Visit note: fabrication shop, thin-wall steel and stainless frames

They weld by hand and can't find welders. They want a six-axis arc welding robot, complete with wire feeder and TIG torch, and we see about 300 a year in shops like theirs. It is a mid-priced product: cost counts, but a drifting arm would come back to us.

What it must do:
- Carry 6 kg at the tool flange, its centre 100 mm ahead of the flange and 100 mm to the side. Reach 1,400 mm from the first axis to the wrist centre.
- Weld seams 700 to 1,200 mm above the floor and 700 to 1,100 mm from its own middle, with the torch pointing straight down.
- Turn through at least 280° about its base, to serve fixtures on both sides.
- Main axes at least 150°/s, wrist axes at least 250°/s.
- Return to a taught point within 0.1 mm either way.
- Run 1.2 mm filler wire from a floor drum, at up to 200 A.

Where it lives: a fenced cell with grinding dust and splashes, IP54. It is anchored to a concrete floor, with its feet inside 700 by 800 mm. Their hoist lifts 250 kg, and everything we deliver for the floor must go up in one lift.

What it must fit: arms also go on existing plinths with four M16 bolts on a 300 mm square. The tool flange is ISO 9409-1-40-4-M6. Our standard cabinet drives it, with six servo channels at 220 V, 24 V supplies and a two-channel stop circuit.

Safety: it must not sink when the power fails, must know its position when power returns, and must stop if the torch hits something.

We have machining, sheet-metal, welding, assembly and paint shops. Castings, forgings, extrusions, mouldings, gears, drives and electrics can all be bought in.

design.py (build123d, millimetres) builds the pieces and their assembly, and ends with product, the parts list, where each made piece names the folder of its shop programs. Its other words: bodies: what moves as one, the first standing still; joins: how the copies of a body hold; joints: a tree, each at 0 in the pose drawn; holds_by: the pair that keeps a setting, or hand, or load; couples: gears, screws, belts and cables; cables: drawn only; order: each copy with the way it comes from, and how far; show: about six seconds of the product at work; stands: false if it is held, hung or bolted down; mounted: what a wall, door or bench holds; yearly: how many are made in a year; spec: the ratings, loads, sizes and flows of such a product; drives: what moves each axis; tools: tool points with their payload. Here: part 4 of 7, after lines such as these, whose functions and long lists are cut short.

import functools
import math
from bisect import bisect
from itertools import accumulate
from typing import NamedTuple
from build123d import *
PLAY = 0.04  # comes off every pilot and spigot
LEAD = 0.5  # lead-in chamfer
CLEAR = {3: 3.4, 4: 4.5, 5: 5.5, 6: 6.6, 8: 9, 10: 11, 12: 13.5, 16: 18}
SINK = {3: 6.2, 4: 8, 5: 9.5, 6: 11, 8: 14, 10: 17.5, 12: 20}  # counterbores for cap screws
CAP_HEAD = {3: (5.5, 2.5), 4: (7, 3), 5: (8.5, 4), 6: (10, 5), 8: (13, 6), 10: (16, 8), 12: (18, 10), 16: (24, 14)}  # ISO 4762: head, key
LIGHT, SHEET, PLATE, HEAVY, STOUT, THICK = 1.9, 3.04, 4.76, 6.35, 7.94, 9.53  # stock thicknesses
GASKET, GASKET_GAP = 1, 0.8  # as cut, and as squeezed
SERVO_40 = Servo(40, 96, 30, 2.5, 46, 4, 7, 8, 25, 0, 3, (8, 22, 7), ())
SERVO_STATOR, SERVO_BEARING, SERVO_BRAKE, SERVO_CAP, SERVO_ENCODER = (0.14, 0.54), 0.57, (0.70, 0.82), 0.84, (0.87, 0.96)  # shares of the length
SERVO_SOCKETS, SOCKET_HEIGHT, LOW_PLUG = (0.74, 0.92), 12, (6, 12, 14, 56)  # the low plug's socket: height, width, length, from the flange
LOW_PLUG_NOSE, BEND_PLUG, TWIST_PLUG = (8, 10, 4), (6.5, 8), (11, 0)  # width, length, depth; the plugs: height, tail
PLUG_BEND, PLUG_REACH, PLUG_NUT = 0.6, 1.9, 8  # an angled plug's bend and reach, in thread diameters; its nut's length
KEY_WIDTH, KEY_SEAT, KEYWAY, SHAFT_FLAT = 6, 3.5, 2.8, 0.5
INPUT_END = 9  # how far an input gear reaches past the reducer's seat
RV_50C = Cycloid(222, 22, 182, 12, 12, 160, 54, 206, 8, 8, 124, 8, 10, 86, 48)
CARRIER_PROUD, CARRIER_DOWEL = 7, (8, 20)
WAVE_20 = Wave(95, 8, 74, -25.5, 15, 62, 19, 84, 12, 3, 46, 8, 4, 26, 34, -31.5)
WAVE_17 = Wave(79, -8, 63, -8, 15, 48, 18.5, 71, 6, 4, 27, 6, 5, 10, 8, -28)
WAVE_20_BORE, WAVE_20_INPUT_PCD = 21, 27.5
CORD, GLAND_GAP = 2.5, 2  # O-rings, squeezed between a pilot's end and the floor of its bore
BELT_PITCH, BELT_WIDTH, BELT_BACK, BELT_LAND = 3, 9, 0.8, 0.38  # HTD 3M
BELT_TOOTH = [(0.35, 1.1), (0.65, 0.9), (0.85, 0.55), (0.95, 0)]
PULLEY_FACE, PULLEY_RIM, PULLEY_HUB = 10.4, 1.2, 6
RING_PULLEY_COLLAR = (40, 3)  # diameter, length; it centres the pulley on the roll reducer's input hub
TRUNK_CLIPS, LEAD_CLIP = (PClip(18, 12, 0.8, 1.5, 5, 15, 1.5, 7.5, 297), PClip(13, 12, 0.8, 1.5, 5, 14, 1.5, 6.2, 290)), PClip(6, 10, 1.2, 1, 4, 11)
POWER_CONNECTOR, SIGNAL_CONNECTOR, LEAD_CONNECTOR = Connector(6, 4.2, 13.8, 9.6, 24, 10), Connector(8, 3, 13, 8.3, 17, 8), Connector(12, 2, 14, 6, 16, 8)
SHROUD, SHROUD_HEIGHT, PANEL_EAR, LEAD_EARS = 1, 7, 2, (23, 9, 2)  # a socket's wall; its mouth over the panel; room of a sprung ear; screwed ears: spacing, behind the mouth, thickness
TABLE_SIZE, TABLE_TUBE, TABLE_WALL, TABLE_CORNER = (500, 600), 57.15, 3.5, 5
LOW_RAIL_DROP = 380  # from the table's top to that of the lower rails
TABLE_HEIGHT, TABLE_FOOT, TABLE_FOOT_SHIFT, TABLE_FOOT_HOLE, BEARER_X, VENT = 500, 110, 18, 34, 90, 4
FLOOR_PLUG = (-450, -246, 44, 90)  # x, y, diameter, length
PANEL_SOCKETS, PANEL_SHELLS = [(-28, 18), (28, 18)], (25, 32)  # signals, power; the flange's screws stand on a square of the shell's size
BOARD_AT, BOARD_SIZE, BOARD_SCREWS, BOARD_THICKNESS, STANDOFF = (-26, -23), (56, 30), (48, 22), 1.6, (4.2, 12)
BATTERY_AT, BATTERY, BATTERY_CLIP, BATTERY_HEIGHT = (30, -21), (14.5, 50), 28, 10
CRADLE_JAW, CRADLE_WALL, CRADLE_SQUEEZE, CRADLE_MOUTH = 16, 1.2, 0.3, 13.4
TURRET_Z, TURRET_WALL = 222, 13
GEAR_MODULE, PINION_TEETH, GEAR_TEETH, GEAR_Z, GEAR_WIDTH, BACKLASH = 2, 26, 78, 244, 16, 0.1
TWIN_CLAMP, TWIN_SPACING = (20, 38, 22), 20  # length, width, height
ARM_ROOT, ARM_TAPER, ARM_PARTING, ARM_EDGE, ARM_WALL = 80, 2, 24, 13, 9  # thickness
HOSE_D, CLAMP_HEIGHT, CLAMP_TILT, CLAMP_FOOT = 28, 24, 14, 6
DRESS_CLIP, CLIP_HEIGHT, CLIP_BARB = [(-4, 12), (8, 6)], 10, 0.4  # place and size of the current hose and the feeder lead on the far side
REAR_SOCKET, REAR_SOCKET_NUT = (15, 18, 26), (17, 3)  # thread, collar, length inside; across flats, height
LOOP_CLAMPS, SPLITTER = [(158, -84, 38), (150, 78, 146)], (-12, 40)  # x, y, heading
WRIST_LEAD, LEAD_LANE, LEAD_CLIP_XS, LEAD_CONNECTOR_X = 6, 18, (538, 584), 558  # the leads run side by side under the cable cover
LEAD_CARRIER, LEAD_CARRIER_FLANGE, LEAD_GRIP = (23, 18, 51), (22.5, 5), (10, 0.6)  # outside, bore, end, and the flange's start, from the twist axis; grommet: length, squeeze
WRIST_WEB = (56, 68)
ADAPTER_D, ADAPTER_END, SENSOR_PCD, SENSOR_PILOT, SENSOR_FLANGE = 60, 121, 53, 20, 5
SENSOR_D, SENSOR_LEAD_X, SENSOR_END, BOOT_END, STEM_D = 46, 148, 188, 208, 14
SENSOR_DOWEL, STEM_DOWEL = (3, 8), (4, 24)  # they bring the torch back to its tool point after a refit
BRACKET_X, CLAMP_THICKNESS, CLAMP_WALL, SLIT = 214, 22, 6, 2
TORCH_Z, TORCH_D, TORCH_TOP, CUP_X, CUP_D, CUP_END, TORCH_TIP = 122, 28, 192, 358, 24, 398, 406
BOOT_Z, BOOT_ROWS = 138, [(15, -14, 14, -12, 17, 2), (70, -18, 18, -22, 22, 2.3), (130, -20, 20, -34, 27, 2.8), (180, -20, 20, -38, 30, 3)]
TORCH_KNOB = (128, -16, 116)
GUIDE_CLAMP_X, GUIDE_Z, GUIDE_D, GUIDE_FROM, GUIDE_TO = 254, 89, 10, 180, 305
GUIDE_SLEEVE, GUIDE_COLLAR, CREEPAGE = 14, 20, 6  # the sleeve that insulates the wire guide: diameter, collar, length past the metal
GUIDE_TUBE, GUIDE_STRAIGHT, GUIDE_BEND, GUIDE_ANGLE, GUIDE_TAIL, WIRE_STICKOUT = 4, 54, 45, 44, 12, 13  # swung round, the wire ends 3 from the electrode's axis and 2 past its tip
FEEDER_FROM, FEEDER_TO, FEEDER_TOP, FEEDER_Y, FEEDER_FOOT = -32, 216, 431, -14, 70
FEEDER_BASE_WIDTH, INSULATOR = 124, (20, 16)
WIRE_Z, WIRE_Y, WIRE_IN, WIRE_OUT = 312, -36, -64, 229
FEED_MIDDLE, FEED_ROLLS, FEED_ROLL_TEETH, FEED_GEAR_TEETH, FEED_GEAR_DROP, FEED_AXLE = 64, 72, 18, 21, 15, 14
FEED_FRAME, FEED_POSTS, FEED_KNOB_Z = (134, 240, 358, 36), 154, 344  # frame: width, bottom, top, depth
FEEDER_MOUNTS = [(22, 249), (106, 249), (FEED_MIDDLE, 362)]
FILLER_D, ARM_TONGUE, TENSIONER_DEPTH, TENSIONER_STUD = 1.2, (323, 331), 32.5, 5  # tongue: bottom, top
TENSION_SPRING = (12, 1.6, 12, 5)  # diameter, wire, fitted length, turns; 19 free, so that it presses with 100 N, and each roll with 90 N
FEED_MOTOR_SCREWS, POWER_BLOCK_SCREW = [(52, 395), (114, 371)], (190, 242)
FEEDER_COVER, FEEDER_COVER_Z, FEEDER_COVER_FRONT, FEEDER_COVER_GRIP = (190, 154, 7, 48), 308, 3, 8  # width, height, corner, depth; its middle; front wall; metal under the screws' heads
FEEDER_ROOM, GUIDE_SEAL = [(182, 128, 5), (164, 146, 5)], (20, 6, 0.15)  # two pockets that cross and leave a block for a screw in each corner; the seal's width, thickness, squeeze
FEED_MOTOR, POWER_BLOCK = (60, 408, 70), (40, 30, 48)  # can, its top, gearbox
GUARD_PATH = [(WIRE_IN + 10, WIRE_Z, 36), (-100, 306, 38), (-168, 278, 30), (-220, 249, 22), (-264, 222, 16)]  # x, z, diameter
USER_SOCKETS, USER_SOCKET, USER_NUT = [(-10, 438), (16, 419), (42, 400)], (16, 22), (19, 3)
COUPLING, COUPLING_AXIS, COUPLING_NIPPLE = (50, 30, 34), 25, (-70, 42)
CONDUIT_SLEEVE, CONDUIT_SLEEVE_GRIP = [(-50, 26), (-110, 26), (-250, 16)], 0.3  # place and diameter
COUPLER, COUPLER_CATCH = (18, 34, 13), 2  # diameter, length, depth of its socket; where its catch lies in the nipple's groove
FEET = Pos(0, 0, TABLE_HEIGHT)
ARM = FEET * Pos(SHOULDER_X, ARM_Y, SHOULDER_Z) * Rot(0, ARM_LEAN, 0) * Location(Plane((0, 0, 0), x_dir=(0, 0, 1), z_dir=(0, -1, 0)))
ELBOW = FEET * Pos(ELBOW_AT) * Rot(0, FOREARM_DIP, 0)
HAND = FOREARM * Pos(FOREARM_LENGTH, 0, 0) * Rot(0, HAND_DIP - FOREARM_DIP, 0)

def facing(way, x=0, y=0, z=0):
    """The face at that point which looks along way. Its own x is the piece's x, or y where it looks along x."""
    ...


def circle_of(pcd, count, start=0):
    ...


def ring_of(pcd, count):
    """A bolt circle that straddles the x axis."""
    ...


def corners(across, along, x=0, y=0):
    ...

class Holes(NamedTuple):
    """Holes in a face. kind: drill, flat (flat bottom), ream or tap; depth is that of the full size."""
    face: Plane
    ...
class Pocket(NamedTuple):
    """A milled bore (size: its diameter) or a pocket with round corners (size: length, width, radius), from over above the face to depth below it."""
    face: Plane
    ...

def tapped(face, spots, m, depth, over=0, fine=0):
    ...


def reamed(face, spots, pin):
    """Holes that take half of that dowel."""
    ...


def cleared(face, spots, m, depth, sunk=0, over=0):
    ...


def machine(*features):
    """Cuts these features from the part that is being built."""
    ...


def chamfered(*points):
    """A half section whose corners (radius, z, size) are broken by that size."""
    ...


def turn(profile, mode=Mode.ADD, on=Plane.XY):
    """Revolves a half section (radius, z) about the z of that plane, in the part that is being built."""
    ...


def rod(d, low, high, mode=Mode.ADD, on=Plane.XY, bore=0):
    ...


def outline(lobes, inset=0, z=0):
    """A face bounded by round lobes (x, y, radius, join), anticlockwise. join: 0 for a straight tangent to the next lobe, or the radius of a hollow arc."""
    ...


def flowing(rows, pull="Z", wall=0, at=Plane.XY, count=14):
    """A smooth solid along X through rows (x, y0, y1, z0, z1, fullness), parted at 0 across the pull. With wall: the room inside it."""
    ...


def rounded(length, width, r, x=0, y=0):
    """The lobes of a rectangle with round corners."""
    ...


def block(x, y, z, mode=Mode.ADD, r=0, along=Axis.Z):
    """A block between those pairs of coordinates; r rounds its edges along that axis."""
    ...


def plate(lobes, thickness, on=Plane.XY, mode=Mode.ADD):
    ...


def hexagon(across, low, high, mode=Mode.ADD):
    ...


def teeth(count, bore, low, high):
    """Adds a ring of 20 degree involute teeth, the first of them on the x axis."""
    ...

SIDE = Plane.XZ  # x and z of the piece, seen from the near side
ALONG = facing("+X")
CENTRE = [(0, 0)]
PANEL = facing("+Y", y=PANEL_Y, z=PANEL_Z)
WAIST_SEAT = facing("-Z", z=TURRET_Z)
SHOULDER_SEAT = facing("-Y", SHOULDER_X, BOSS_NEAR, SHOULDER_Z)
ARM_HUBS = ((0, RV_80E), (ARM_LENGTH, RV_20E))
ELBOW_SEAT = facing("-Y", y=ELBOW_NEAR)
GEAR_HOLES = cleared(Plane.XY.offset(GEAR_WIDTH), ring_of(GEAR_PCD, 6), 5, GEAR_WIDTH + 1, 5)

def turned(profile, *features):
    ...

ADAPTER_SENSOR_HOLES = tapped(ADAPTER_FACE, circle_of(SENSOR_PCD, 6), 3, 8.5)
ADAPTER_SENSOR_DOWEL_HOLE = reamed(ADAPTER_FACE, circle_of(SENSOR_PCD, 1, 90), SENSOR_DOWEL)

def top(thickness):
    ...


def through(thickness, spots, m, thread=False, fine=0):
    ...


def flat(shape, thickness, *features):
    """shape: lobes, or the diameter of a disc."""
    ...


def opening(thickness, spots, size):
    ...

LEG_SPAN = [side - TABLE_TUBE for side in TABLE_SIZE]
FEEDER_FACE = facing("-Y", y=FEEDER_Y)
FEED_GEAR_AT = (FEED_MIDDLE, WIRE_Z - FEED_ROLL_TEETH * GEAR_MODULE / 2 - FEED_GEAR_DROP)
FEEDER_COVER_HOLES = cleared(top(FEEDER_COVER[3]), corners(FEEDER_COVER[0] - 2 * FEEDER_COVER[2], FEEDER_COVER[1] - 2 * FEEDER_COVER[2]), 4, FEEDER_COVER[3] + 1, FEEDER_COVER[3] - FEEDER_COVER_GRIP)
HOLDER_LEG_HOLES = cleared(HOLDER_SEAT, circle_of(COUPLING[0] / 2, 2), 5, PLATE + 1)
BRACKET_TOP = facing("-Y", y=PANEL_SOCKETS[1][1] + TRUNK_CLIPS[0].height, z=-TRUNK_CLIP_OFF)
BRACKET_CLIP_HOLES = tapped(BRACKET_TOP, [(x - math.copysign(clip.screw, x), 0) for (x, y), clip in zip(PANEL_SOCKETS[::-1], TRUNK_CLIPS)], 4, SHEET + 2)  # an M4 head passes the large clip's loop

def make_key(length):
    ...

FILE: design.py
def make_entry(hole, wall, cables, squeeze):
    """A soft plug with a lip on each side of the wall; it seals and grips its cables."""
    r, lip = hole / 2 + squeeze, hole / 2 + 3
    return turned(chamfered((0, 2), (lip, 2, 0.8), (lip, 0), (r, 0), (r, -wall), (r + 0.5, -wall), (r + 0.5, -wall - 2, 1.5), (0, -wall - 2)),
                  *(Holes(top(2), [(x, 0)], d, wall + 4, "flat") for x, d in cables))


def make_lead_grip():
    """A soft plug that is squeezed onto the lead as it goes into the carrier's mouth."""
    (d, bore, end), (length, squeeze), r = LEAD_CARRIER, LEAD_GRIP, WRIST_LEAD / 2
    return turned(chamfered((r, end - length), (bore / 2 + squeeze, end - length, 1.5), (bore / 2 + squeeze, end), (d / 2 - 0.5, end), (d / 2 - 0.5, end + 2, 0.8), (r, end + 2, 1)))


def make_clip_band(clip):
    loop, bend, end, upper = clip.height - clip.band / 2, clip.bend + clip.band / 2, clip.screw + clip.width / 2, clip.legs - clip.band / 2
    fall = math.degrees(math.asin((clip.height - upper - bend) / (loop + bend)))
    knee = (loop + bend) * math.cos(math.radians(fall))
    with BuildPart() as band:
        with BuildLine(SIDE) as path:
            Line((end, clip.band / 2), (0, clip.band / 2))
            CenterArc((0, clip.height), loop, -90, -270 - fall)
            CenterArc((knee, upper + bend), bend, 180 - fall, 90 + fall)
            Line((knee, upper), (end, upper))
        with BuildSketch(facing("-X", end, z=clip.band / 2)):
            Rectangle(clip.width, clip.band)
        sweep(path=path.line)
        machine(Holes(top(clip.legs), [(clip.screw, 0)], CLEAR[clip.m] - 0.1, clip.legs + 1))
        fillet(band.edges().filter_by(Axis.Z).group_by(Axis.X)[-1], 0.4 * clip.width)
    return band.part


def make_clip_liner(clip):
    """A rubber channel that grips the band's edges."""
    with BuildPart() as liner:
        with BuildSketch(Plane.YZ) as channel:
            with Locations((0, clip.liner / 2)):
                Rectangle(clip.width + 2.4, 2 * clip.band + clip.liner)
            with Locations((0, clip.band / 2)):
                Rectangle(clip.width + 0.1, clip.band + 0.1, mode=Mode.SUBTRACT)
            with Locations((0, -0.5)):
                Rectangle(clip.width - 4, 1.2, mode=Mode.SUBTRACT)
        extrude(amount=clip.run)
        revolve(channel.sketch, axis=Axis((0, 0, clip.height), (0, 1, 0)), revolution_arc=clip.arc)
        split(bisect_by=Plane.XY)
    return liner.part


def make_dress_clip():
    """Its split stem snaps through the arm's wall; what it holds runs along x."""
    r = CLEAR[8] / 2
    with BuildPart() as clip:
        turn([(0, 0), (r, 0), (r, -ARM_WALL - 0.1), (r + CLIP_BARB, -ARM_WALL - 0.5), (r - 1, -ARM_WALL - 4), (0, -ARM_WALL - 4)])
        block((-r - 1, r + 1), (-1.5, 1.5), (-ARM_WALL - 4, -1), Mode.SUBTRACT)
        block((-7, 7), (-13, 14), (0, CLIP_HEIGHT + 9), r=3, along=Axis.X)
        machine(*(Holes(facing("+X", 7), [(y, CLIP_HEIGHT)], d, 14, "flat") for y, d in DRESS_CLIP))
    return clip.part


def make_hose_clamp():
    """Its screw draws both halves onto the current hose and the feeder lead, which run along x; drawn as one block"""
    length, width, height = TWIN_CLAMP
    with BuildPart() as clamp:
        plate(rounded(length, width, 4), height)
        machine(through(height, CENTRE, 6), *(Holes(facing("+X", length / 2), [(side * TWIN_SPACING / 2, height / 2)], d, length, "flat") for side, (y, d) in zip((-1, 1), DRESS_CLIP)))
    return clamp.part


def make_battery_clip():
    """Two sprung jaws grip the cell, which lies along x between two end walls."""
    r, end, axis = (BATTERY[0] - CRADLE_SQUEEZE) / 2, BATTERY[1] / 2 + 0.4, facing("+X", z=BATTERY_HEIGHT)
    with BuildPart() as clip:
        plate([(0, y * BATTERY_CLIP / 2, 5, 0) for y in (-1, 1)], 3)
        block((-end, end), (-4, 4), (0, 2))
        rod(2 * (r + CRADLE_WALL), -CRADLE_JAW / 2, CRADLE_JAW / 2, on=axis)
        rod(2 * r, -end, end, Mode.SUBTRACT, axis)
        block((-end, end), (-CRADLE_MOUTH / 2, CRADLE_MOUTH / 2), (BATTERY_HEIGHT, 2 * BATTERY_HEIGHT), Mode.SUBTRACT)
        for side in (-1, 1):
            block((side * end, side * (end + CRADLE_WALL)), (-4, 4), (0, BATTERY_HEIGHT))
        machine(through(3, circle_of(BATTERY_CLIP, 2, 90), 3))
    return clip.part


def make_saddle(bore, height, screws, m, foot, tilt=0):
    """A clip with two ears; what it holds runs along x, and rises by tilt."""
    axis = Plane(Pos(0, 0, height) * Rot(0, -tilt, 0) * Location(ALONG))
    with BuildPart() as saddle:
        plate([(0, y * screws / 2, m + 2, 0) for y in (-1, 1)], foot)
        block((-m - 1, m + 1), (-0.4 * bore, 0.4 * bore), (0, height))
        rod(1.25 * bore, -m - 4, m + 4, on=axis)
        rod(bore, -bore - m, bore + m, Mode.SUBTRACT, axis)
        machine(through(foot, circle_of(screws, 2, 90), m))
    return saddle.part


# ================================================================ servo motors, shaft along +z, sockets toward +x
def stations(size, *shares):
    return [-round(share * size.length, 1) for share in shares]


def servo_bearings(size):
    return [-2 - size.bearing[2], stations(size, SERVO_BEARING)[0] - size.bearing[2]]


def servo_holes(size):
    face, spots = facing("-Z", z=-size.flange), ring_of(size.pcd, 4)
    return cleared(face, spots, size.screw, size.flange) if size.sockets else Holes(face, spots, size.screw, size.flange)


def servo_sockets(size):
    return [facing("+X", size.square / 2 + SOCKET_HEIGHT, z=z) for z in stations(size, *SERVO_SOCKETS)]


def low_socket(size):
    return facing("+X", size.square / 2 + LOW_PLUG[0], z=-LOW_PLUG[3])


def shaft_end(size):
    return tapped(top(size.shaft_length), CENTRE, size.end_screw, 2.5 * size.end_screw + 1)


def key_seat(size):
    return Pos(size.shaft / 2 - KEY_SEAT, 0, size.shaft_length - 3 - size.key / 2)


def make_servo_housing(size):
    side, (bore, outside, width), (front, rear) = size.square, size.bearing, servo_bearings(size)
    room, (brake, brake_end, cap) = 0.42 * side, stations(size, *SERVO_BRAKE, SERVO_CAP)
    with BuildPart() as housing:
        plate(rounded(side, side, round(0.09 * side)), size.flange, top(-size.flange))
        for start, end, less in ((-size.flange, rear, 0), (rear, rear - 1.5, 1.5), (rear - 1.5, cap, 0)):  # stator case, seam, brake case
            with BuildSketch(top(start)):
                Rectangle(side - less, side - less)
                Rectangle(size.pcd + 2, size.pcd + 2, rotation=45, mode=Mode.INTERSECT)
                with Locations(*ring_of(size.pcd, 4)):
                    Circle(CAP_HEAD[size.screw][0] / 2 + 1.2, mode=Mode.SUBTRACT)
            extrude(amount=end - start)
        turn(chamfered((0, cap), (room, cap), (room - 1, -size.length, 0.04 * side), (0, -size.length)))
        turn(chamfered((0, 0), ((size.pilot - PLAY) / 2, 0), ((size.pilot - PLAY) / 2, size.pilot_length, 0.3), (0, size.pilot_length)))
        if size.sockets:
            for face, d in zip(servo_sockets(size), size.sockets):
                rod(d + 4, -SOCKET_HEIGHT - 0.14 * side, -PLUG_NUT - 1, on=face)
                rod(d, -PLUG_NUT - 1, 0, on=face)
        else:
            block((room, side / 2 + LOW_PLUG[0]), (-LOW_PLUG[1] / 2, LOW_PLUG[1] / 2), (-LOW_PLUG[3] - LOW_PLUG[2] / 2, -LOW_PLUG[3] + LOW_PLUG[2] / 2), r=2, along=Axis.X)
            plate(rounded(*LOW_PLUG_NOSE[:2], 1), -LOW_PLUG_NOSE[2], low_socket(size), Mode.SUBTRACT)
        turn([(0, size.pilot_length), (size.shaft / 2 + 0.3, size.pilot_length), (size.shaft / 2 + 0.3, -1.5), (bore / 2 + 1, -1.5), (bore / 2 + 1, -2), (outside / 2, -2), (outside / 2, front), (room, front), (room, rear + width),
              (outside / 2, rear + width), (outside / 2, rear), (bore / 2 + 1, rear), (bore / 2 + 1, brake), (room, brake), (room, brake_end), (0.34 * side, brake_end), (0.34 * side, 2 - size.length), (0, 2 - size.length)], Mode.SUBTRACT)
        machine(servo_holes(size)._replace(kind="flat"))
    return housing.part


def make_servo_stator(size):
    (start, end), bore, room, head = stations(size, *SERVO_STATOR), 0.25 * size.square, 0.42 * size.square, round(0.04 * size.length)
    return turned([(bore, start - head), (bore + 1, start - head), (bore + 1, start), (room - 2, start), (room - 2, start - head), (room, start - head),
                   (room, end + head), (room - 2, end + head), (room - 2, end), (bore + 1, end), (bore + 1, end + head), (bore, end + head)])


def slotted_ring(bore, outside, start, end, disc):
    """A ring with a slot for a disc of that radius."""
    middle = (start + end) / 2
    return turned([(bore, start), (outside, start), (outside, end), (bore, end), (bore, middle - 1.3), (disc + 0.5, middle - 1.3), (disc + 0.5, middle + 1.3), (bore, middle + 1.3)])


def make_servo_brake(size):
    return slotted_ring(size.bearing[0] / 2 + 1, 0.42 * size.square, *stations(size, *SERVO_BRAKE), 0.32 * size.square)


def make_servo_encoder(size):
    return slotted_ring(size.bearing[0] / 4 + 1, 0.34 * size.square, *stations(size, *SERVO_ENCODER), 0.22 * size.square)

def make_servo_rotor(size):
    (front, rear), journal, shaft, magnets = servo_bearings(size), size.bearing[0] / 2 - 0.02, size.shaft / 2 - 0.01, 0.25 * size.square - 0.5
    (start, end), head = stations(size, *SERVO_STATOR), round(0.04 * size.length)
    brake, encoder = sum(stations(size, *SERVO_BRAKE)) / 2, sum(stations(size, *SERVO_ENCODER)) / 2
    with BuildPart() as rotor:
        turn(chamfered((0, -2), (shaft, -2), (shaft, size.shaft_length, LEAD), (0, size.shaft_length)))
        for radius, high, low in ((journal, -2, brake), (journal + 1.5, front - 0.04, rear + size.bearing[2] + 0.04), (magnets, start - head, end + head),
                                  (0.32 * size.square, brake + 1, brake - 1), (journal / 2, brake, encoder), (0.22 * size.square, encoder + 0.5, encoder - 0.5)):
            rod(2 * radius, low, high)
        if size.key:
            add(make_key(size.key).moved(key_seat(size)), mode=Mode.SUBTRACT)
        else:
            block((size.shaft / 2 - SHAFT_FLAT, size.shaft), (-size.shaft, size.shaft), (size.pilot_length + 1, size.shaft_length), Mode.SUBTRACT)
        machine(shaft_end(size))
    return rotor.part


def make_motor_plug(d):
    """An angled plug whose nut screws onto the socket; its lead leaves along +x."""
    bend = PLUG_BEND * d
    with BuildPart() as plug:
        turn(chamfered((d / 2, -PLUG_NUT), (d / 2 + 2.5, -PLUG_NUT, LEAD), (d / 2 + 2.5, 3, 1), (0, 3), (0, 0), (d / 2, 0)))
        with BuildSketch(top(3)):
            Circle(0.44 * d)
        revolve(axis=Axis((bend, 0, 3), (0, 1, 0)), revolution_arc=90)
        turn(chamfered((0, bend), (0.44 * d, bend), (0.44 * d, 1.3 * d), (d / 2, 1.3 * d), (d / 2, PLUG_REACH * d, 0.1 * d), (0, PLUG_REACH * d)), on=facing("+X", z=3 + bend))
    return plug.part


def make_low_plug(height, tail):
    """Pushes into a wrist motor's socket. Its lead leaves along -y if it has a tail, else along +z."""
    width, length, depth = LOW_PLUG_NOSE
    with BuildPart() as plug:
        plate(rounded(LOW_PLUG[1], LOW_PLUG[2] + tail, 2, 0, -tail / 2), height)
        plate(rounded(width + PLAY, length + PLAY, 1), 0.5 - depth)
    return plug.part


# ================================================================ cycloidal reducers
def main_bearing(unit):
    half = round(0.03 * unit.carrier)
    return unit.carrier - 2 * half, unit.carrier + 2 * half, round(0.075 * unit.carrier)


def main_bearing_heights(unit):
    return [3 - unit.depth, unit.out - CARRIER_PROUD - 3 - main_bearing(unit)[2]]


def case_holes(unit):
    return cleared(top(unit.flange_length), ring_of(unit.pcd, unit.count), unit.screw, unit.flange_length)._replace(kind="flat")


def carrier_holes(unit):
    return tapped(top(unit.out), ring_of(unit.out_pcd, unit.out_count), unit.out_screw, 2.2 * unit.out_screw)


def input_room(unit):
    return (unit.bore + 12 if unit.bore else unit.hub) / 2


def make_cycloid_case(unit):
    inner, pilot, nose, (bore, outside, width) = unit.carrier / 2 + 0.2, (unit.pilot - PLAY) / 2, unit.out - CARRIER_PROUD, main_bearing(unit)
    with BuildPart() as case:
        turn(chamfered((inner, -unit.pilot_length), (pilot, -unit.pilot_length, 0.3), (pilot, 0), (unit.flange / 2, 0, LEAD), (unit.flange / 2, unit.flange_length, LEAD), (pilot - 2, unit.flange_length), (pilot - 2, nose, 1), (inner, nose)))
        rod(0.93 * unit.pilot, -unit.depth, 0, bore=2 * inner)
        for z in main_bearing_heights(unit):
            rod(outside, z, z + width, Mode.SUBTRACT)
        machine(case_holes(unit))
    return case.part


def make_cycloid_carrier(unit):
    r, room, (bore, outside, width) = (unit.carrier - PLAY) / 2, input_room(unit) + 1, main_bearing(unit)
    with BuildPart() as carrier:
        turn(chamfered((room, -unit.depth), (r, -unit.depth), (r, unit.out, LEAD), (unit.bore / 2, unit.out), (unit.bore / 2, 10), (room, 10)))
        for z in main_bearing_heights(unit):
            rod(outside, z - 0.04, z + width + 0.04, Mode.SUBTRACT, bore=bore - 0.08)
        machine(carrier_holes(unit), reamed(top(unit.out), [(unit.out_pcd / 2, 0)], CARRIER_DOWEL))
    return carrier.part


def make_input_gear(unit, motor, reach):
    """Keyed to the motor's shaft and drawn onto its end by a screw; reach: from the reducer's seat back to the motor's flange."""
    start, floor, (hole, sink) = motor.pilot_length + GLAND_GAP - reach, motor.shaft_length - reach, (sizes[motor.end_screw] / 2 for sizes in (CLEAR, SINK))
    with BuildPart() as gear:
        turn(chamfered((motor.shaft / 2, start, LEAD), (unit.hub / 2, start, 1), (unit.hub / 2, INPUT_END, 1), (sink, INPUT_END), (sink, floor + 8), (hole, floor + 8), (hole, floor), (motor.shaft / 2, floor)))
        block((0, motor.shaft / 2 + KEYWAY), (-KEY_WIDTH / 2, KEY_WIDTH / 2), (start, floor), Mode.SUBTRACT)
    return gear.part


WAIST_INPUT_HOLES = tapped(facing("-Z", z=TURRET_Z - GEAR_Z), GEAR_HOLES.spots, 5, 10)


def make_waist_input():
    face, back, bore, sleeve = TURRET_Z - GEAR_Z, -RV_50C.depth - 1, RV_50C.bore / 2, input_room(RV_50C)
    return turned(chamfered((bore, face, LEAD), (RV_50C.hub / 2, face, LEAD), (RV_50C.hub / 2, back), (sleeve, back), (sleeve, INPUT_END), (bore, INPUT_END)), WAIST_INPUT_HOLES)


# ================================================================ strain wave reducers
def wave_sizes(unit):
    """The radius of the rigid ring's teeth, the back of the output ring, and the middle of the rollers."""
    return unit.output / 2 - 2, unit.high - 10, unit.high - 6


def rollers(unit, gap=0):
    r, z, half = unit.output / 2 + 0.1, wave_sizes(unit)[2], 2.2 + gap
    return [(r - half, z), (r, z - half), (r + half, z), (r, z + half)]


def wave_holes(unit):
    face = facing("+Z" if unit.flange_length > 0 else "-Z", z=unit.flange_length)
    return cleared(face, ring_of(unit.pcd, unit.count), unit.screw, abs(unit.flange_length))._replace(kind="flat")


def wave_output_holes(unit):
    return tapped(top(unit.out), ring_of(unit.out_pcd, unit.out_count), unit.out_screw, unit.out_screw + {3: 4, 4: 6, 5: 4}[unit.out_screw])


def make_wave_housing(unit):
    (teeth_radius, back, _), (low, high) = wave_sizes(unit), sorted((0, unit.flange_length))
    with BuildPart() as housing:
        turn(chamfered((0, low), ((unit.flange - PLAY) / 2, low, LEAD), ((unit.flange - PLAY) / 2, high, LEAD), (0, high)))
        turn(chamfered((0, unit.low), ((unit.body - PLAY) / 2, unit.low, LEAD), ((unit.body - PLAY) / 2, unit.high, 0.3), (0, unit.high)))
        turn([(0, unit.low), (unit.hub / 2 + 0.2, unit.low), (unit.hub / 2 + 0.2, unit.low + 4), (teeth_radius, unit.low + 4), (teeth_radius, back - 0.3), (unit.output / 2 + 0.2, back - 0.3), (unit.output / 2 + 0.2, unit.high), (0, unit.high)], Mode.SUBTRACT)
        turn(rollers(unit), Mode.SUBTRACT)
        machine(wave_holes(unit))
    return housing.part


def make_wave_rollers(unit):
    return turned(rollers(unit))


def make_wave_output(unit):
    (teeth_radius, back, _), r = wave_sizes(unit), (unit.output - PLAY) / 2
    with BuildPart() as output:
        turn(chamfered((unit.bore / 2, back), (teeth_radius - 1.2, back), (teeth_radius - 1.2, unit.low + 5), (teeth_radius - 0.2, unit.low + 5), (teeth_radius - 0.2, back), (r, back), (r, unit.out, 0.3), (unit.bore / 2, unit.out, 0.3)))
        turn(rollers(unit, 0.05), Mode.SUBTRACT)
        if unit is WAVE_17:
            rod(unit.bore + 1, back, back + 3)
        machine(wave_output_holes(unit))
    return output.part


TWIST_SHAFT_END = WRIST_WEB[0] + SERVO_40.shaft_length - WRIST_WEB[1]
ROLL_INPUT_HOLES = tapped(facing("-Z", z=WAVE_20.hub_end), ring_of(WAVE_20_INPUT_PCD, 6), 3, 4.5)


def make_wave_generator(unit):
    (teeth_radius, back, _), shaft = wave_sizes(unit), SERVO_40.shaft / 2
    with BuildPart() as generator:
        rod(unit.hub - 0.02, unit.hub_end, unit.low + 5)
        rod(2 * teeth_radius - 2.8, unit.low + 5, min(unit.low + 15, back - 2))
        if unit is WAVE_20:
            rod(unit.bore - 1, unit.low, unit.high)
            rod(WAVE_20_BORE, unit.hub_end, unit.high, Mode.SUBTRACT)
            machine(ROLL_INPUT_HOLES)
        elif unit is WAVE_17:
            block((shaft - SHAFT_FLAT, shaft), (-shaft, shaft), (unit.hub_end, unit.low), Mode.SUBTRACT)
        else:
            rod(2 * shaft, unit.hub_end, TWIST_SHAFT_END, Mode.SUBTRACT)
            block((shaft - SHAFT_FLAT + 0.02, shaft + 0.5), (-shaft, shaft), (unit.hub_end, TWIST_SHAFT_END))
            rod(CLEAR[SERVO_40.end_screw], TWIST_SHAFT_END, back, Mode.SUBTRACT)
    return generator.part


# ================================================================ belt drives, the belt's middle on z = 0
PULLEY_SIDE = PULLEY_FACE / 2 + PULLEY_RIM
RING_PULLEY_HOLES = cleared(facing("-Z", z=-PULLEY_SIDE), ROLL_INPUT_HOLES.spots, 3, 2 * PULLEY_SIDE)


def pitch_radius(count):
    return count * BELT_PITCH / (2 * math.pi)


def pulley_set_hole(bore):
    return Holes(facing("+X", bore / 2 + 6, z=-PULLEY_SIDE - PULLEY_HUB / 2), CENTRE, 3, 7, "flat")


def make_pulley(count, bore, flanges=(-1, 1)):
    tips = pitch_radius(count) - BELT_LAND
    with BuildPart() as pulley:
        with BuildSketch():
            Circle(tips)
            with PolarLocations(tips - 0.3, count, 90 + 180 / count):
                Circle(1, mode=Mode.SUBTRACT)
        extrude(amount=PULLEY_SIDE, both=True)
        for side in flanges:
            rod(2 * tips + 4, side * PULLEY_FACE / 2, side * PULLEY_SIDE)
        if bore == WAVE_20_BORE:
            seat, collar, mouth = WAVE_20.hub / 2, RING_PULLEY_COLLAR[0] / 2, PULLEY_SIDE + RING_PULLEY_COLLAR[1]
            turn(chamfered((seat, PULLEY_SIDE), (collar, PULLEY_SIDE), (collar, mouth), (seat, mouth, LEAD)))
            machine(RING_PULLEY_HOLES)
        else:
            rod(bore + 12, -PULLEY_SIDE - PULLEY_HUB, -PULLEY_SIDE)
            machine(pulley_set_hole(bore))
        rod(bore, -PULLEY_SIDE - PULLEY_HUB, PULLEY_SIDE, Mode.SUBTRACT)
    return pulley.part


def belt_length(count, centres):
    return 2 * centres + count * BELT_PITCH


def make_belt(count, centres):
    """Round two equal pulleys, at the origin and on +x."""
    r, half = pitch_radius(count), belt_length(count, centres) / 2

    def inside(s, depth):
        side, s = (1, s) if s < half else (-1, s - half)
        angle = max(s - centres, 0) / r
        x, y = min(s, centres) + (r - depth) * math.sin(angle), (r - depth) * math.cos(angle)
        return centres / 2 + side * (x - centres / 2), side * y, -BELT_WIDTH / 2

    tooth = [(-u, depth) for u, depth in BELT_TOOTH[::-1]] + BELT_TOOTH
    points = [inside((k + 0.5) * BELT_PITCH + u, BELT_LAND + depth) for k in range(round(2 * half / BELT_PITCH)) for u, depth in tooth]
    back = outline([(x, 0, r + BELT_BACK, 0) for x in (0, centres)], z=-BELT_WIDTH / 2)
    with BuildPart() as belt:
        extrude(Face(back.outer_wire(), [Wire.make_polygon(points)]), BELT_WIDTH, dir=(0, 0, 1))
    return belt.part


# ================================================================ electrics, except the user sockets
def make_panel_socket(shell):
    mouth = shell / 2 - 2.5
    with BuildPart() as socket:
        plate(rounded(shell + 8, shell + 8, 4), 3)
        turn(chamfered((0, -16), (shell / 2, -16, 1), (shell / 2, 20, LEAD), (mouth, 20), (mouth, 8), (0, 8)))
        block((-1.5, 1.5), (mouth - 1.2, mouth + 0.5), (8, 19))  # key
        for x, y in circle_of(1.5 * mouth, 16) + circle_of(mouth, 10) + circle_of(mouth / 2, 5) + CENTRE:
            rod(round(mouth / 9, 1), 8, 15, on=Plane.XY.shift_origin((x, y, 0)))
        machine(through(3, corners(shell, shell), 3))
    return socket.part


def make_user_socket():
    d, length = USER_SOCKET
    return turned(chamfered((0, -7.5), (d / 2, -7.5), (d / 2, -2.5), (d / 2 + 1.5, -2.5), (d / 2 + 1.5, 0), (d / 2, 0), (d / 2, length, 1.5), (0, length)))


def make_socket_nut(d, across, height):
    with BuildPart() as nut:
        hexagon(across, 0, height)
        rod(d, 0, height, Mode.SUBTRACT)
    return nut.part


def make_battery():
    return turned(chamfered((0, -BATTERY[1] / 2), (BATTERY[0] / 2, -BATTERY[1] / 2, LEAD), (BATTERY[0] / 2, BATTERY[1] / 2, LEAD), (0, BATTERY[1] / 2)))


def wire_entries(size, face):
    return Holes(face, [((k - (size.ways - 2) / 4) * size.pitch, side * size.pitch / 2) for k in range(size.ways // 2) for side in (-1, 1)], round(0.7 * size.pitch, 1), 4, "flat")


def make_connector_socket(size):
    """Two sprung ears snap it into the shelf; the wrist leads' sockets lie on their side and have ears for screws."""
    x, y = size.length / 2 + SHROUD, size.width / 2 + SHROUD
    with BuildPart() as socket:
        block((-x, x), (-y, y), (-size.socket, 0), r=0.5)
        block((-1.5, 1.5), (y, y + 0.6), (-3, -1.5))  # the latch's catch
        if size is LEAD_CONNECTOR:
            ears = facing("+Y", y=-y, z=-LEAD_EARS[1])
            plate([(side * LEAD_EARS[0] / 2, 0, 3.5, 0) for side in (-1, 1)], LEAD_EARS[2], ears)
            machine(cleared(ears.offset(LEAD_EARS[2]), circle_of(LEAD_EARS[0], 2), 3, LEAD_EARS[2] + 1))
        else:
            edge, under = y + PANEL_EAR, -SHROUD_HEIGHT - LIGHT - 0.05
            block((-4, 4), (-edge - 1, edge + 1), (-SHROUD_HEIGHT, 1 - SHROUD_HEIGHT))
            with BuildSketch(Plane.YZ):
                Polygon((y, -size.socket), (edge - 0.1, -size.socket), (edge - 0.1, under - 3), (edge + CLIP_BARB, under), (edge - 0.1, under), (edge - 0.1, -SHROUD_HEIGHT - 0.5),
                        (edge - 0.9, -SHROUD_HEIGHT - 0.5), (edge - 0.9, 1 - size.socket), (y, 1 - size.socket), align=None)
                mirror(about=Plane.YZ)
            extrude(amount=2, both=True)
        block((SHROUD - x, x - SHROUD), (SHROUD - y, y - SHROUD), (-size.plug, 0), Mode.SUBTRACT)
        machine(wire_entries(size, facing("-Z", z=-size.socket)))
    return socket.part


def make_connector_plug(size):
    x, y = size.length / 2, size.width / 2
    latch = y + SHROUD + 0.7
    with BuildPart() as plug:
        block((-x, x), (-y, y), (-size.plug, size.plug))
        with BuildSketch(Plane.YZ):
            Polygon((y, 2), (latch, 2), (latch, -3.1), (latch - 0.6, -3.1), (latch, -5), (latch + 0.8, -5), (latch + 0.8, size.plug - 1), (latch, size.plug - 1), (latch, 3.5), (y, 3.5), align=None)
        extrude(amount=1.5, both=True)
        machine(wire_entries(size, top(size.plug)))
    return plug.part


REAR_SOCKET_END = PLATE + REAR_SOCKET_NUT[1] + 1 + PLUG_NUT


def make_rear_socket():
    """Its sealed collar lies on the inside of the rear cover, and the gland at its tail grips the lead."""
    d, collar, length = REAR_SOCKET
    return turned(chamfered((0, -length), (4.5, -length), (6.5, 4 - length), (6.5, 11 - length), (5.5, 11 - length), (5.5, 13 - length), (d / 2, 13 - length, LEAD), (d / 2, -3), (collar / 2, -3, LEAD), (collar / 2, 0),
                            (d / 2, 0), (d / 2, REAR_SOCKET_END, LEAD), (0, REAR_SOCKET_END)))


def make_splitter():
    return turned(chamfered((0, SPLITTER[0]), (HOSE_D / 2, SPLITTER[0], 1), (HOSE_D / 2, SPLITTER[1], 2), (0, SPLITTER[1])))


def make_floor_plug():
    r, length = FLOOR_PLUG[2] / 2, FLOOR_PLUG[3]
    return turned(chamfered((0, 0), (r - 5, 0, 1), (r, 30), (r, length, 2), (r - 4, length), (r - 4, length - 12), (0, length - 12)))


# ================================================================ wire feeder
FEED_FRONT, FEED_BACK = FEEDER_Y - FEED_FRAME[3], FEEDER_Y - 7
FEED_ROLL_SPOTS = corners(FEED_ROLLS, FEED_ROLL_TEETH * GEAR_MODULE, FEED_MIDDLE, WIRE_Z)
FEED_POST_XS = [FEED_MIDDLE + side * FEED_POSTS / 2 for side in (-1, 1)]
FEED_FRAME_HOLES = cleared(facing("-Y", y=FEED_FRONT), FEEDER_MOUNTS, 6, FEED_FRAME[3], FEED_BACK - FEED_FRONT)
WIRE = facing("+X", y=WIRE_Y, z=WIRE_Z)
FEEDER_BACK = FEEDER_Y + SHEET


def on_feeder(x, z):
    return FEEDER_FACE.shift_origin((x, FEEDER_Y, z))


FEED_KNOB_HOLES = tapped(FEEDER_FACE.offset(18), [(x, FEED_KNOB_Z) for x in FEED_POST_XS], 6, 10)
FEED_GUIDE_HOLES = [tapped(facing(way, x + side, WIRE_Y, WIRE_Z), CENTRE, 10, 9, fine=1) for way, x, side in zip(("-X", "+X"), FEED_POST_XS, (-11, 11))]
TENSIONER = Plane.XY.shift_origin((FEED_MIDDLE, FEEDER_Y - TENSIONER_DEPTH, 0))
TENSIONER_HOLE = tapped(TENSIONER.offset(WIRE_Z + 7), CENTRE, TENSIONER_STUD, 15)
SPRING_SEAT = ARM_TONGUE[1] + 2


def make_feed_frame():
    width, low, high, depth = FEED_FRAME
    left, right = FEED_MIDDLE - width / 2, FEED_MIDDLE + width / 2
    with BuildPart() as frame:
        block((left, right), (FEEDER_Y, FEED_BACK), (low, high), r=4, along=Axis.Y)
        block((left, right), (FEEDER_Y, FEED_FRONT), (low, low + 15), r=4, along=Axis.Y)
        block((FEED_MIDDLE - 11, FEED_MIDDLE + 11), (FEEDER_Y, FEED_FRONT - 2), (WIRE_Z - 7, WIRE_Z + 7), r=3, along=Axis.Y)
        block((FEED_MIDDLE - 9, FEED_MIDDLE + 9), (FEEDER_Y, FEED_BACK), (high - 10, FEEDER_MOUNTS[2][1] + 9), r=6, along=Axis.Y)
        for x in FEED_POST_XS:
            block((x - 11, x + 11), (FEEDER_Y, FEED_FRONT), (WIRE_Z - 40, WIRE_Z + 18), r=5, along=Axis.Y)
            block((x - 11, x + 11), (FEEDER_Y, FEEDER_Y - 18), (WIRE_Z, high - 3), r=5, along=Axis.Y)
        for x, z in FEED_ROLL_SPOTS[2:]:  # the drive rolls' axles, with the knobs that hold the rolls on
            turn(chamfered((0, 0), (9, 0), (9, 8), (FEED_AXLE / 2, 8), (FEED_AXLE / 2, 29), (10, 29), (10, depth + 3, 1), (0, depth + 3)), on=on_feeder(x, z))
        machine(FEED_KNOB_HOLES, *FEED_GUIDE_HOLES, TENSIONER_HOLE)
        rod(FEED_AXLE + 1, 0, 7, Mode.SUBTRACT, on_feeder(*FEED_GEAR_AT))
        rod(3, left - 30, right + 30, Mode.SUBTRACT, WIRE)
        machine(FEED_FRAME_HOLES)
    return frame.part


def make_feed_roll():
    r, groove, vee = FEED_ROLL_TEETH * GEAR_MODULE / 2 - 0.1, FEEDER_Y - WIRE_Y, round(FILLER_D / math.sqrt(2) - 0.1, 2)
    with BuildPart() as roll:
        turn([(FEED_AXLE / 2, 8), (r - 4, 8), (r - 4, 16), (r, 16), (r, groove - vee), (r - vee, groove), (r, groove + vee), (r, 29), (FEED_AXLE / 2, 29)])
        teeth(FEED_ROLL_TEETH, FEED_AXLE + 4, 8, 15)
    return roll.part


def make_feed_gear():
    with BuildPart() as gear:
        turn(chamfered((5, 8), (13, 8), (13, 20), (9, 20), (9, 24, 1), (CLEAR[4] / 2, 24), (CLEAR[4] / 2, 20), (5, 20)))
        teeth(FEED_GEAR_TEETH, FEED_AXLE + 4, 8, 15)
        block((4, 5.5), (-4, 4), (8, 20))  # the shaft's flat
    return gear.part


def make_pressure_arm(side):
    """Carries a pressure roll on its axle and swings on the knob at that side; the tensioner bears on its tongue."""
    axle_z = FEED_ROLL_SPOTS[0][1]
    pivot = (side * (FEED_POSTS - FEED_ROLLS) / 2, FEED_KNOB_Z - axle_z)
    with BuildPart() as arm:
        plate(rounded(54, 36, 8, 0, 9), 6.7, top(29.3))
        plate([(*pivot, 9, 0), (0, 12, 12, 0)], 6.7, top(29.3))
        block((0, -side * (FEED_ROLLS / 2 - 3.5)), [z - axle_z for z in ARM_TONGUE], (29.3, 36))
        turn([(0, 7.3), (8, 7.3), (8, 8), (FEED_AXLE / 2, 8), (FEED_AXLE / 2, 30), (0, 30)])
        rod(16, 18, 30, on=Plane.XY.shift_origin((*pivot, 0)))
        machine(Holes(top(36), [pivot], 10.1, 18))
    return arm.part


def make_tensioner_screw():
    r, head = TENSIONER_STUD / 2, SPRING_SEAT + TENSION_SPRING[2]
    return turned(chamfered((0, WIRE_Z - 3), (r, WIRE_Z - 3, LEAD), (r, head), (8, head, 1), (8, head + 9, 1.5), (0, head + 9)))


def make_tensioner_spring():
    d, wire, length, turns = TENSION_SPRING
    with BuildPart() as spring:
        with BuildLine():
            coil = Helix((length - wire) / turns, length - wire, (d - wire) / 2, (0, 0, wire / 2))
        with BuildSketch(Plane(coil @ 0, z_dir=coil % 0)):
            Circle(wire / 2)
        sweep(is_frenet=True)
    return spring.part


def make_pressure_knob():
    return turned(chamfered((0, 10), (3, 10), (3, 18), (5, 18), (5, 36.2), (11, 36.2, 1), (11, 43, 1.5), (4, 43), (4, 40), (0, 40)))


def make_wire_guide(start, end):
    """A guide tube from the frame's post outward, with a hexagon near its end."""
    way = math.copysign(1, end - start)
    with BuildPart() as guide:
        rod(10, start - 8 * way, end)
        hexagon(14, *sorted((end - 18 * way, end - 10 * way)))
        rod(3, start - 8 * way, end, Mode.SUBTRACT)
    return guide.part


FEEDER_COVER_LOBES, GUIDE_DEPTH = rounded(*FEEDER_COVER[:3]), FEEDER_Y - WIRE_Y - GASKET_GAP
FEEDER_COVER_SLOTS = Pocket(facing("+X", FEEDER_COVER[0] / 2), (GUIDE_SEAL[0], 2 * GUIDE_DEPTH + GUIDE_SEAL[0], GUIDE_SEAL[0] / 2), FEEDER_COVER[0] + 1, over=1, spots=((WIRE_Z - FEEDER_COVER_Z, 0),))


def make_feeder_cover():
    """Its rim lies on z = 0. It keeps dust and fingers off the rolls, and comes off only with a key."""
    with BuildPart() as cover:
        plate(FEEDER_COVER_LOBES, FEEDER_COVER[3])
        fillet(cover.faces().sort_by(Axis.Z)[-1].edges(), 2)
        machine(*(Pocket(facing("-Z"), size, FEEDER_COVER[3] - FEEDER_COVER_FRONT) for size in FEEDER_ROOM), FEEDER_COVER_SLOTS, FEEDER_COVER_HOLES)
    return cover.part


def make_feeder_gasket():
    return flat(FEEDER_COVER_LOBES, GASKET, *(opening(GASKET, CENTRE, size) for size in FEEDER_ROOM), through(GASKET, FEEDER_COVER_HOLES.spots, 4))


def make_guide_seal():
    """A plug on the wire guide that fills the cover's slot down to the gasket."""
    width, thickness, squeeze = GUIDE_SEAL
    r, end = width / 2 + squeeze, GUIDE_DEPTH - LEAD
    return flat([(0, 0, r, 0), (end, LEAD - r, LEAD, 0), (end, r - LEAD, LEAD, 0)], thickness, opening(thickness, CENTRE, 10 - 2 * squeeze))


def make_bend_guard():
    points = [Vector(x, WIRE_Y, z) for x, z, d in GUARD_PATH]
    ways = [Vector(-1, 0, 0), *(c - a for a, c in zip(points, points[2:])), points[-1] - points[-2]]
    rings = lambda sizes: [Wire.make_circle(d / 2, Plane(point, x_dir=(0, 1, 0), z_dir=way)) for point, way, d in zip(points, ways, sizes)]
    with BuildPart() as guard:
        add(Solid.make_loft(rings(d for x, z, d in GUARD_PATH)))
        add(Solid.make_loft(rings([13] * len(points))), mode=Mode.SUBTRACT)
        rod(20, WIRE_IN, WIRE_IN + 10, on=WIRE)
        rod(10, WIRE_IN, WIRE_IN + 10, Mode.SUBTRACT, WIRE)
    return guard.part


FEED_MOTOR_HOLES = tapped(facing("-Y", y=FEEDER_BACK), [*FEED_MOTOR_SCREWS, FEEDER_MOUNTS[2]], 6, 9)
FEED_SHAFT_HOLE = tapped(on_feeder(*FEED_GEAR_AT).offset(20), CENTRE, 4, 10)
POWER_BLOCK_HOLE = tapped(FEED_MOTOR_HOLES.face, [POWER_BLOCK_SCREW], 6, 10)
POWER_STUDS = [facing("+Y", POWER_BLOCK_SCREW[0], FEEDER_BACK + POWER_BLOCK[1] + 6, POWER_BLOCK_SCREW[1] + 16),
               facing("+X", POWER_BLOCK_SCREW[0] + POWER_BLOCK[0] / 2 + 6, FEEDER_BACK + POWER_BLOCK[1] / 2, POWER_BLOCK_SCREW[1] + 16)]  # from the source, to the torch
FEED_MOTOR_Y = FEEDER_BACK + 8 + FEED_MOTOR[0] / 2


def make_feed_motor():
    """Worm gear motor behind the plate."""
    (can, end, box), (x, z) = FEED_MOTOR, FEED_GEAR_AT
    with BuildPart() as motor:
        plate([(x, z, 30, 0), *((u, v, 9, 0) for u, v in FEED_MOTOR_SCREWS[::-1])], 8, FEED_MOTOR_HOLES.face.offset(-8))
        block((x - box / 2, x + box / 2), (FEEDER_BACK, FEED_MOTOR_Y + 24), (z - box / 2, z + box / 2), r=14, along=Axis.Y)
        turn(chamfered((0, z + 22), (22, z + 22), (22, z + 40), (can / 2 - 1, z + 40), (can / 2 - 1, end, 4), (0, end)), on=Plane.XY.shift_origin((x, FEED_MOTOR_Y, 0)))
        rod(10, -SHEET, 20, on=on_feeder(x, z))
        block((x - 5, x + 5), (FEEDER_Y - 8, FEEDER_Y - 20), (z + 3.95, z + 6), Mode.SUBTRACT)
        machine(FEED_MOTOR_HOLES, FEED_SHAFT_HOLE)
    return motor.part


def make_power_block():
    """Insulated terminal for the torch's current and gas."""
    (length, depth, height), (x, z) = POWER_BLOCK, POWER_BLOCK_SCREW
    with BuildPart() as terminal:
        block((x - length / 2, x + length / 2), (FEEDER_BACK, FEEDER_BACK + depth), (z - 10, z - 10 + height), r=3, along=Axis.X)
        for face in POWER_STUDS:
            rod(16, -7, 0, on=face)
        machine(POWER_BLOCK_HOLE)
    return terminal.part


INSULATOR_HOLE = tapped(top(INSULATOR[1]), CENTRE, 6, 9)


def make_insulator():
    r, height = INSULATOR[0] / 2, INSULATOR[1]
    return turned(chamfered((0, -9), (3, -9, LEAD), (3, 0), (r, 0, LEAD), (r, height, LEAD), (0, height)), INSULATOR_HOLE)


COUPLING_HOLES = tapped(facing("-Z"), HOLDER_LEG_HOLES.spots, 5, 13)


def make_conduit_coupling():
    (length, width, height), axis = COUPLING, facing("+X", z=COUPLING_AXIS)
    with BuildPart() as coupling:
        block((-length / 2, length / 2), (-width / 2, width / 2), (0, height), r=3, along=Axis.X)
        rod(13, *COUPLING_NIPPLE, Mode.SUBTRACT, axis)
        machine(COUPLING_HOLES)
    return coupling.part


def coupler_catch(start):
    return [(5, start + COUPLER_CATCH + 0.5), (5 - CLIP_BARB, start + COUPLER_CATCH), (5, start + COUPLER_CATCH - 1.5)]


def make_supply_coupler():
    """Its slit socket looks along -z and snaps onto the nipple; its conduit leaves along +z."""
    d, length, socket = COUPLER
    with BuildPart() as coupler:
        turn(chamfered((5, 0), (6.4, 0, LEAD), (6.4, socket), (d / 2, socket, 1), (d / 2, length - 10, 1), (d / 2 - 2, length - 10), (d / 2 - 2, length, LEAD), (2, length), (2, socket), (5, socket), *coupler_catch(0)))
        for x, y in ((d, 0.5), (0.5, d)):
            block((-x, x), (-y, y), (0, socket - 1), Mode.SUBTRACT)
    return coupler.part


def make_conduit_nipple():
    (outer, inner), half = COUPLING_NIPPLE, COUPLING[0] / 2
    return turned(chamfered((2, outer), (8, outer, 1), (8, -half), (6.5, -half), (6.5, half), (8, half), (8, half + 4, 1), (5, half + 4), *coupler_catch(inner - COUPLER[2])[::-1], (5, inner, 1), (2, inner)))


def make_conduit_sleeve():
    """A tapered rubber sleeve that is pushed over the nipple, and keeps the wire conduit from kinking there."""
    ((start, thick), (knee, _), (end, thin)), seat, floor = CONDUIT_SLEEVE, 8 - CONDUIT_SLEEVE_GRIP, COUPLING_NIPPLE[0]
    return turned(chamfered((seat, start, 1), (thick / 2, start, 2), (thick / 2, knee), (thin / 2, end, 1), (6, end), (6, floor), (seat, floor)))


# ================================================================ collision sensor and torch, along z from the wrist centre
SENSOR_HOLES = cleared(top(ADAPTER_END + SENSOR_FLANGE), ADAPTER_SENSOR_HOLES.spots, 3, SENSOR_FLANGE)._replace(kind="flat")


def make_sensor_body():
    r, pilot, flange = SENSOR_D / 2, (SENSOR_PILOT - PLAY) / 2, ADAPTER_END + SENSOR_FLANGE
    with BuildPart() as body:
        turn(chamfered((0, ADAPTER_END - 2), (pilot, ADAPTER_END - 2, 0.3), (pilot, ADAPTER_END), (ADAPTER_D / 2, ADAPTER_END, 1), (ADAPTER_D / 2, flange, LEAD), (r, flange), (r, SENSOR_END - 11), (r - 1, SENSOR_END - 10),
                       (r, SENSOR_END - 9), (r, SENSOR_END, 1), (STEM_D / 2, SENSOR_END), (STEM_D / 2, SENSOR_END - 6), (r - 5, SENSOR_END - 6), (r - 5, flange + 4), (0, flange + 4)))
        rod(9, r - 3, r + 6, on=facing("+Y", z=SENSOR_LEAD_X))
        machine(SENSOR_HOLES, SENSOR_HOLES._replace(spots=ADAPTER_SENSOR_DOWEL_HOLE.spots, d=SENSOR_DOWEL[0]))
    return body.part


def make_sensor_stem():
    end, seat = BRACKET_X + CLAMP_THICKNESS, SENSOR_END - 6
    return turned(chamfered((0, seat - 8), (SENSOR_D / 2 - 6, seat - 8), (SENSOR_D / 2 - 6, seat), (STEM_D / 2, seat), (STEM_D / 2, BOOT_END), (STEM_D / 2 + 2, BOOT_END), (STEM_D / 2 + 2, BRACKET_X), (STEM_D / 2, BRACKET_X), (STEM_D / 2, end, LEAD), (0, end)),
                  Holes(facing("+X", STEM_D / 2, z=BRACKET_X + CLAMP_THICKNESS / 2), CENTRE, STEM_DOWEL[0], STEM_D))


def make_sensor_boot():
    r, step = SENSOR_D / 2 - 1, (BOOT_END - SENSOR_END) / 5
    folds = [(r - less, SENSOR_END + k * step) for k, less in enumerate((0, 0, 5, 3, 10, 10))]
    return turned([*folds, (STEM_D / 2, BOOT_END), (STEM_D / 2, BOOT_END - step), *((u - 3, z) for u, z in folds[3::-1])])


def make_torch_body():
    r, neck = TORCH_D / 2, CUP_X - 28
    return turned(chamfered((0, TORCH_TOP), (r + 4, TORCH_TOP), (r + 4, BRACKET_X, 1), (r, BRACKET_X), (r, neck), (r - 1, neck + 1), (r, neck + 2), (r, CUP_X, 1), (6, CUP_X), (6, CUP_X + 16, 1), (1.2, CUP_X + 16), (1.2, CUP_X - 60), (0, CUP_X - 60)))


def make_torch_cup():
    r = CUP_D / 2
    return turned(chamfered((6, CUP_X), (r, CUP_X, LEAD), (r, CUP_END - 17), (7, CUP_END - 5), (7, CUP_END), (5, CUP_END), (5, CUP_END - 6), (6, CUP_END - 17)))


def make_electrode():
    return turned([(0, CUP_X - 60), (1.2, CUP_X - 60), (1.2, TORCH_TIP - 5), (0.2, TORCH_TIP), (0, TORCH_TIP)])


KNOB_FACE = facing("-Y", *TORCH_KNOB)


def make_torch_boot():
    with BuildPart() as boot:
        add(flowing(BOOT_ROWS, "X", at=top(BOOT_Z), count=7))
        rod(TORCH_D + 9, BOOT_ROWS[-1][0] - 2, TORCH_TOP, on=facing("+X", z=TORCH_Z + 1))
        rod(25, 0, 10, Mode.SUBTRACT, KNOB_FACE)
        rod(10, -8, 0, on=KNOB_FACE)
    return boot.part


def make_gas_knob():
    with BuildPart() as knob:
        turn(chamfered((0, 0), (12, 0), (12, 16, 2), (0, 16)))
        for x, y in circle_of(27, 8):
            rod(6, 6, 16, Mode.SUBTRACT, Plane.XY.shift_origin((x, y, 0)))
    return knob.part


def make_guide_holder():
    r = GUIDE_D / 2
    return turned(chamfered((1, GUIDE_FROM), (r, GUIDE_FROM, 1), (r, GUIDE_TO, 2), (GUIDE_TUBE / 2, GUIDE_TO), (GUIDE_TUBE / 2, GUIDE_TO - 10), (1, GUIDE_TO - 10)))


def make_guide_sleeve():
    """Moulded onto the holder; its collar lies between the torch bracket and the guide clamp."""
    r, start, collar, end = GUIDE_SLEEVE / 2, BRACKET_X - CREEPAGE, BRACKET_X + CLAMP_THICKNESS + 0.3, GUIDE_CLAMP_X + CLAMP_THICKNESS + CREEPAGE
    return turned(chamfered((GUIDE_D / 2, start), (r, start, LEAD), (r, collar), (GUIDE_COLLAR / 2, collar, LEAD), (GUIDE_COLLAR / 2, GUIDE_CLAMP_X, LEAD), (r, GUIDE_CLAMP_X), (r, end, LEAD), (GUIDE_D / 2, end)))


def guide_path():
    with BuildLine() as path:
        straight = Line((0, GUIDE_TO - 10), (0, GUIDE_TO + GUIDE_STRAIGHT))
        arc = CenterArc((-GUIDE_BEND, (straight @ 1).Y), GUIDE_BEND, 0, GUIDE_ANGLE)
        Line(arc @ 1, arc @ 1 + (arc % 1) * GUIDE_TAIL)
    return Plane.YZ * path.wire()


def make_guide_tube():
    path = guide_path()
    with BuildPart() as tube:
        with BuildSketch(top(GUIDE_TO - 10)):
            Circle(GUIDE_TUBE / 2)
            Circle(1, mode=Mode.SUBTRACT)
        sweep(path=path)
    return tube.part


# ================================================================ places
def at(face, lift=0, spin=0):
    return Location(face) * Pos(0, 0, lift) * Rot(0, 0, spin)


def on(frame, *places):
    return [frame * place for group in places for place in group]


FLIP, WORLD = Rot(180, 0, 0), Location()
TOOL = HAND * at(ALONG)
TORCH, GUIDE = TOOL * Pos(0, TORCH_Z), TOOL * Pos(0, GUIDE_Z)
LEG_SPOTS = corners(*LEG_SPAN)
RAIL_HEIGHTS = [TABLE_HEIGHT - drop - TABLE_TUBE / 2 for drop in (LOW_RAIL_DROP, THICK)]
SHORT_RAILS = [at(facing("-X", 0, side * LEG_SPAN[1] / 2, z)) for z in RAIL_HEIGHTS for side in (-1, 1)]
LONG_RAILS = [at(facing("+Y", side * x, 0, z)) for x, z in zip((LEG_SPAN[0] / 2, LEG_SPAN[0] / 2, BEARER_X), (*RAIL_HEIGHTS, RAIL_HEIGHTS[1])) for side in (-1, 1)]
TABLE_TOP = FEET * Pos(0, 0, -THICK)
CONNECTORS = FEET * at(PANEL, GASKET_GAP)
BOARD = CONNECTORS * Pos(*BOARD_AT, SHEET - STANDOFF[1]) * FLIP
BATTERY_SADDLE = CONNECTORS * Pos(*BATTERY_AT) * FLIP
BATTERY_PLACE = BATTERY_SADDLE * Pos(0, 0, BATTERY_HEIGHT) * at(ALONG)
TRUNK_CLIP_PLACES = [CONNECTORS * at(BRACKET_TOP) * Pos(x, 0) * Rot(0, 0, 180 * (x > 0)) for x, y in PANEL_SOCKETS[::-1]]

TRUNK_WASHERS = on(CONNECTORS, BRACKET_CLIP_HOLES.places(TRUNK_CLIPS[0].legs))

WAIST_UNIT, SHOULDER_UNIT, ELBOW_UNIT = FEET * at(WAIST_SEAT), FEET * at(SHOULDER_SEAT), ELBOW * at(ELBOW_SEAT)
SHOULDER_CARRIER, ELBOW_CARRIER = (ARM * Pos(x, 0, -unit.out) for x, unit in ARM_HUBS)
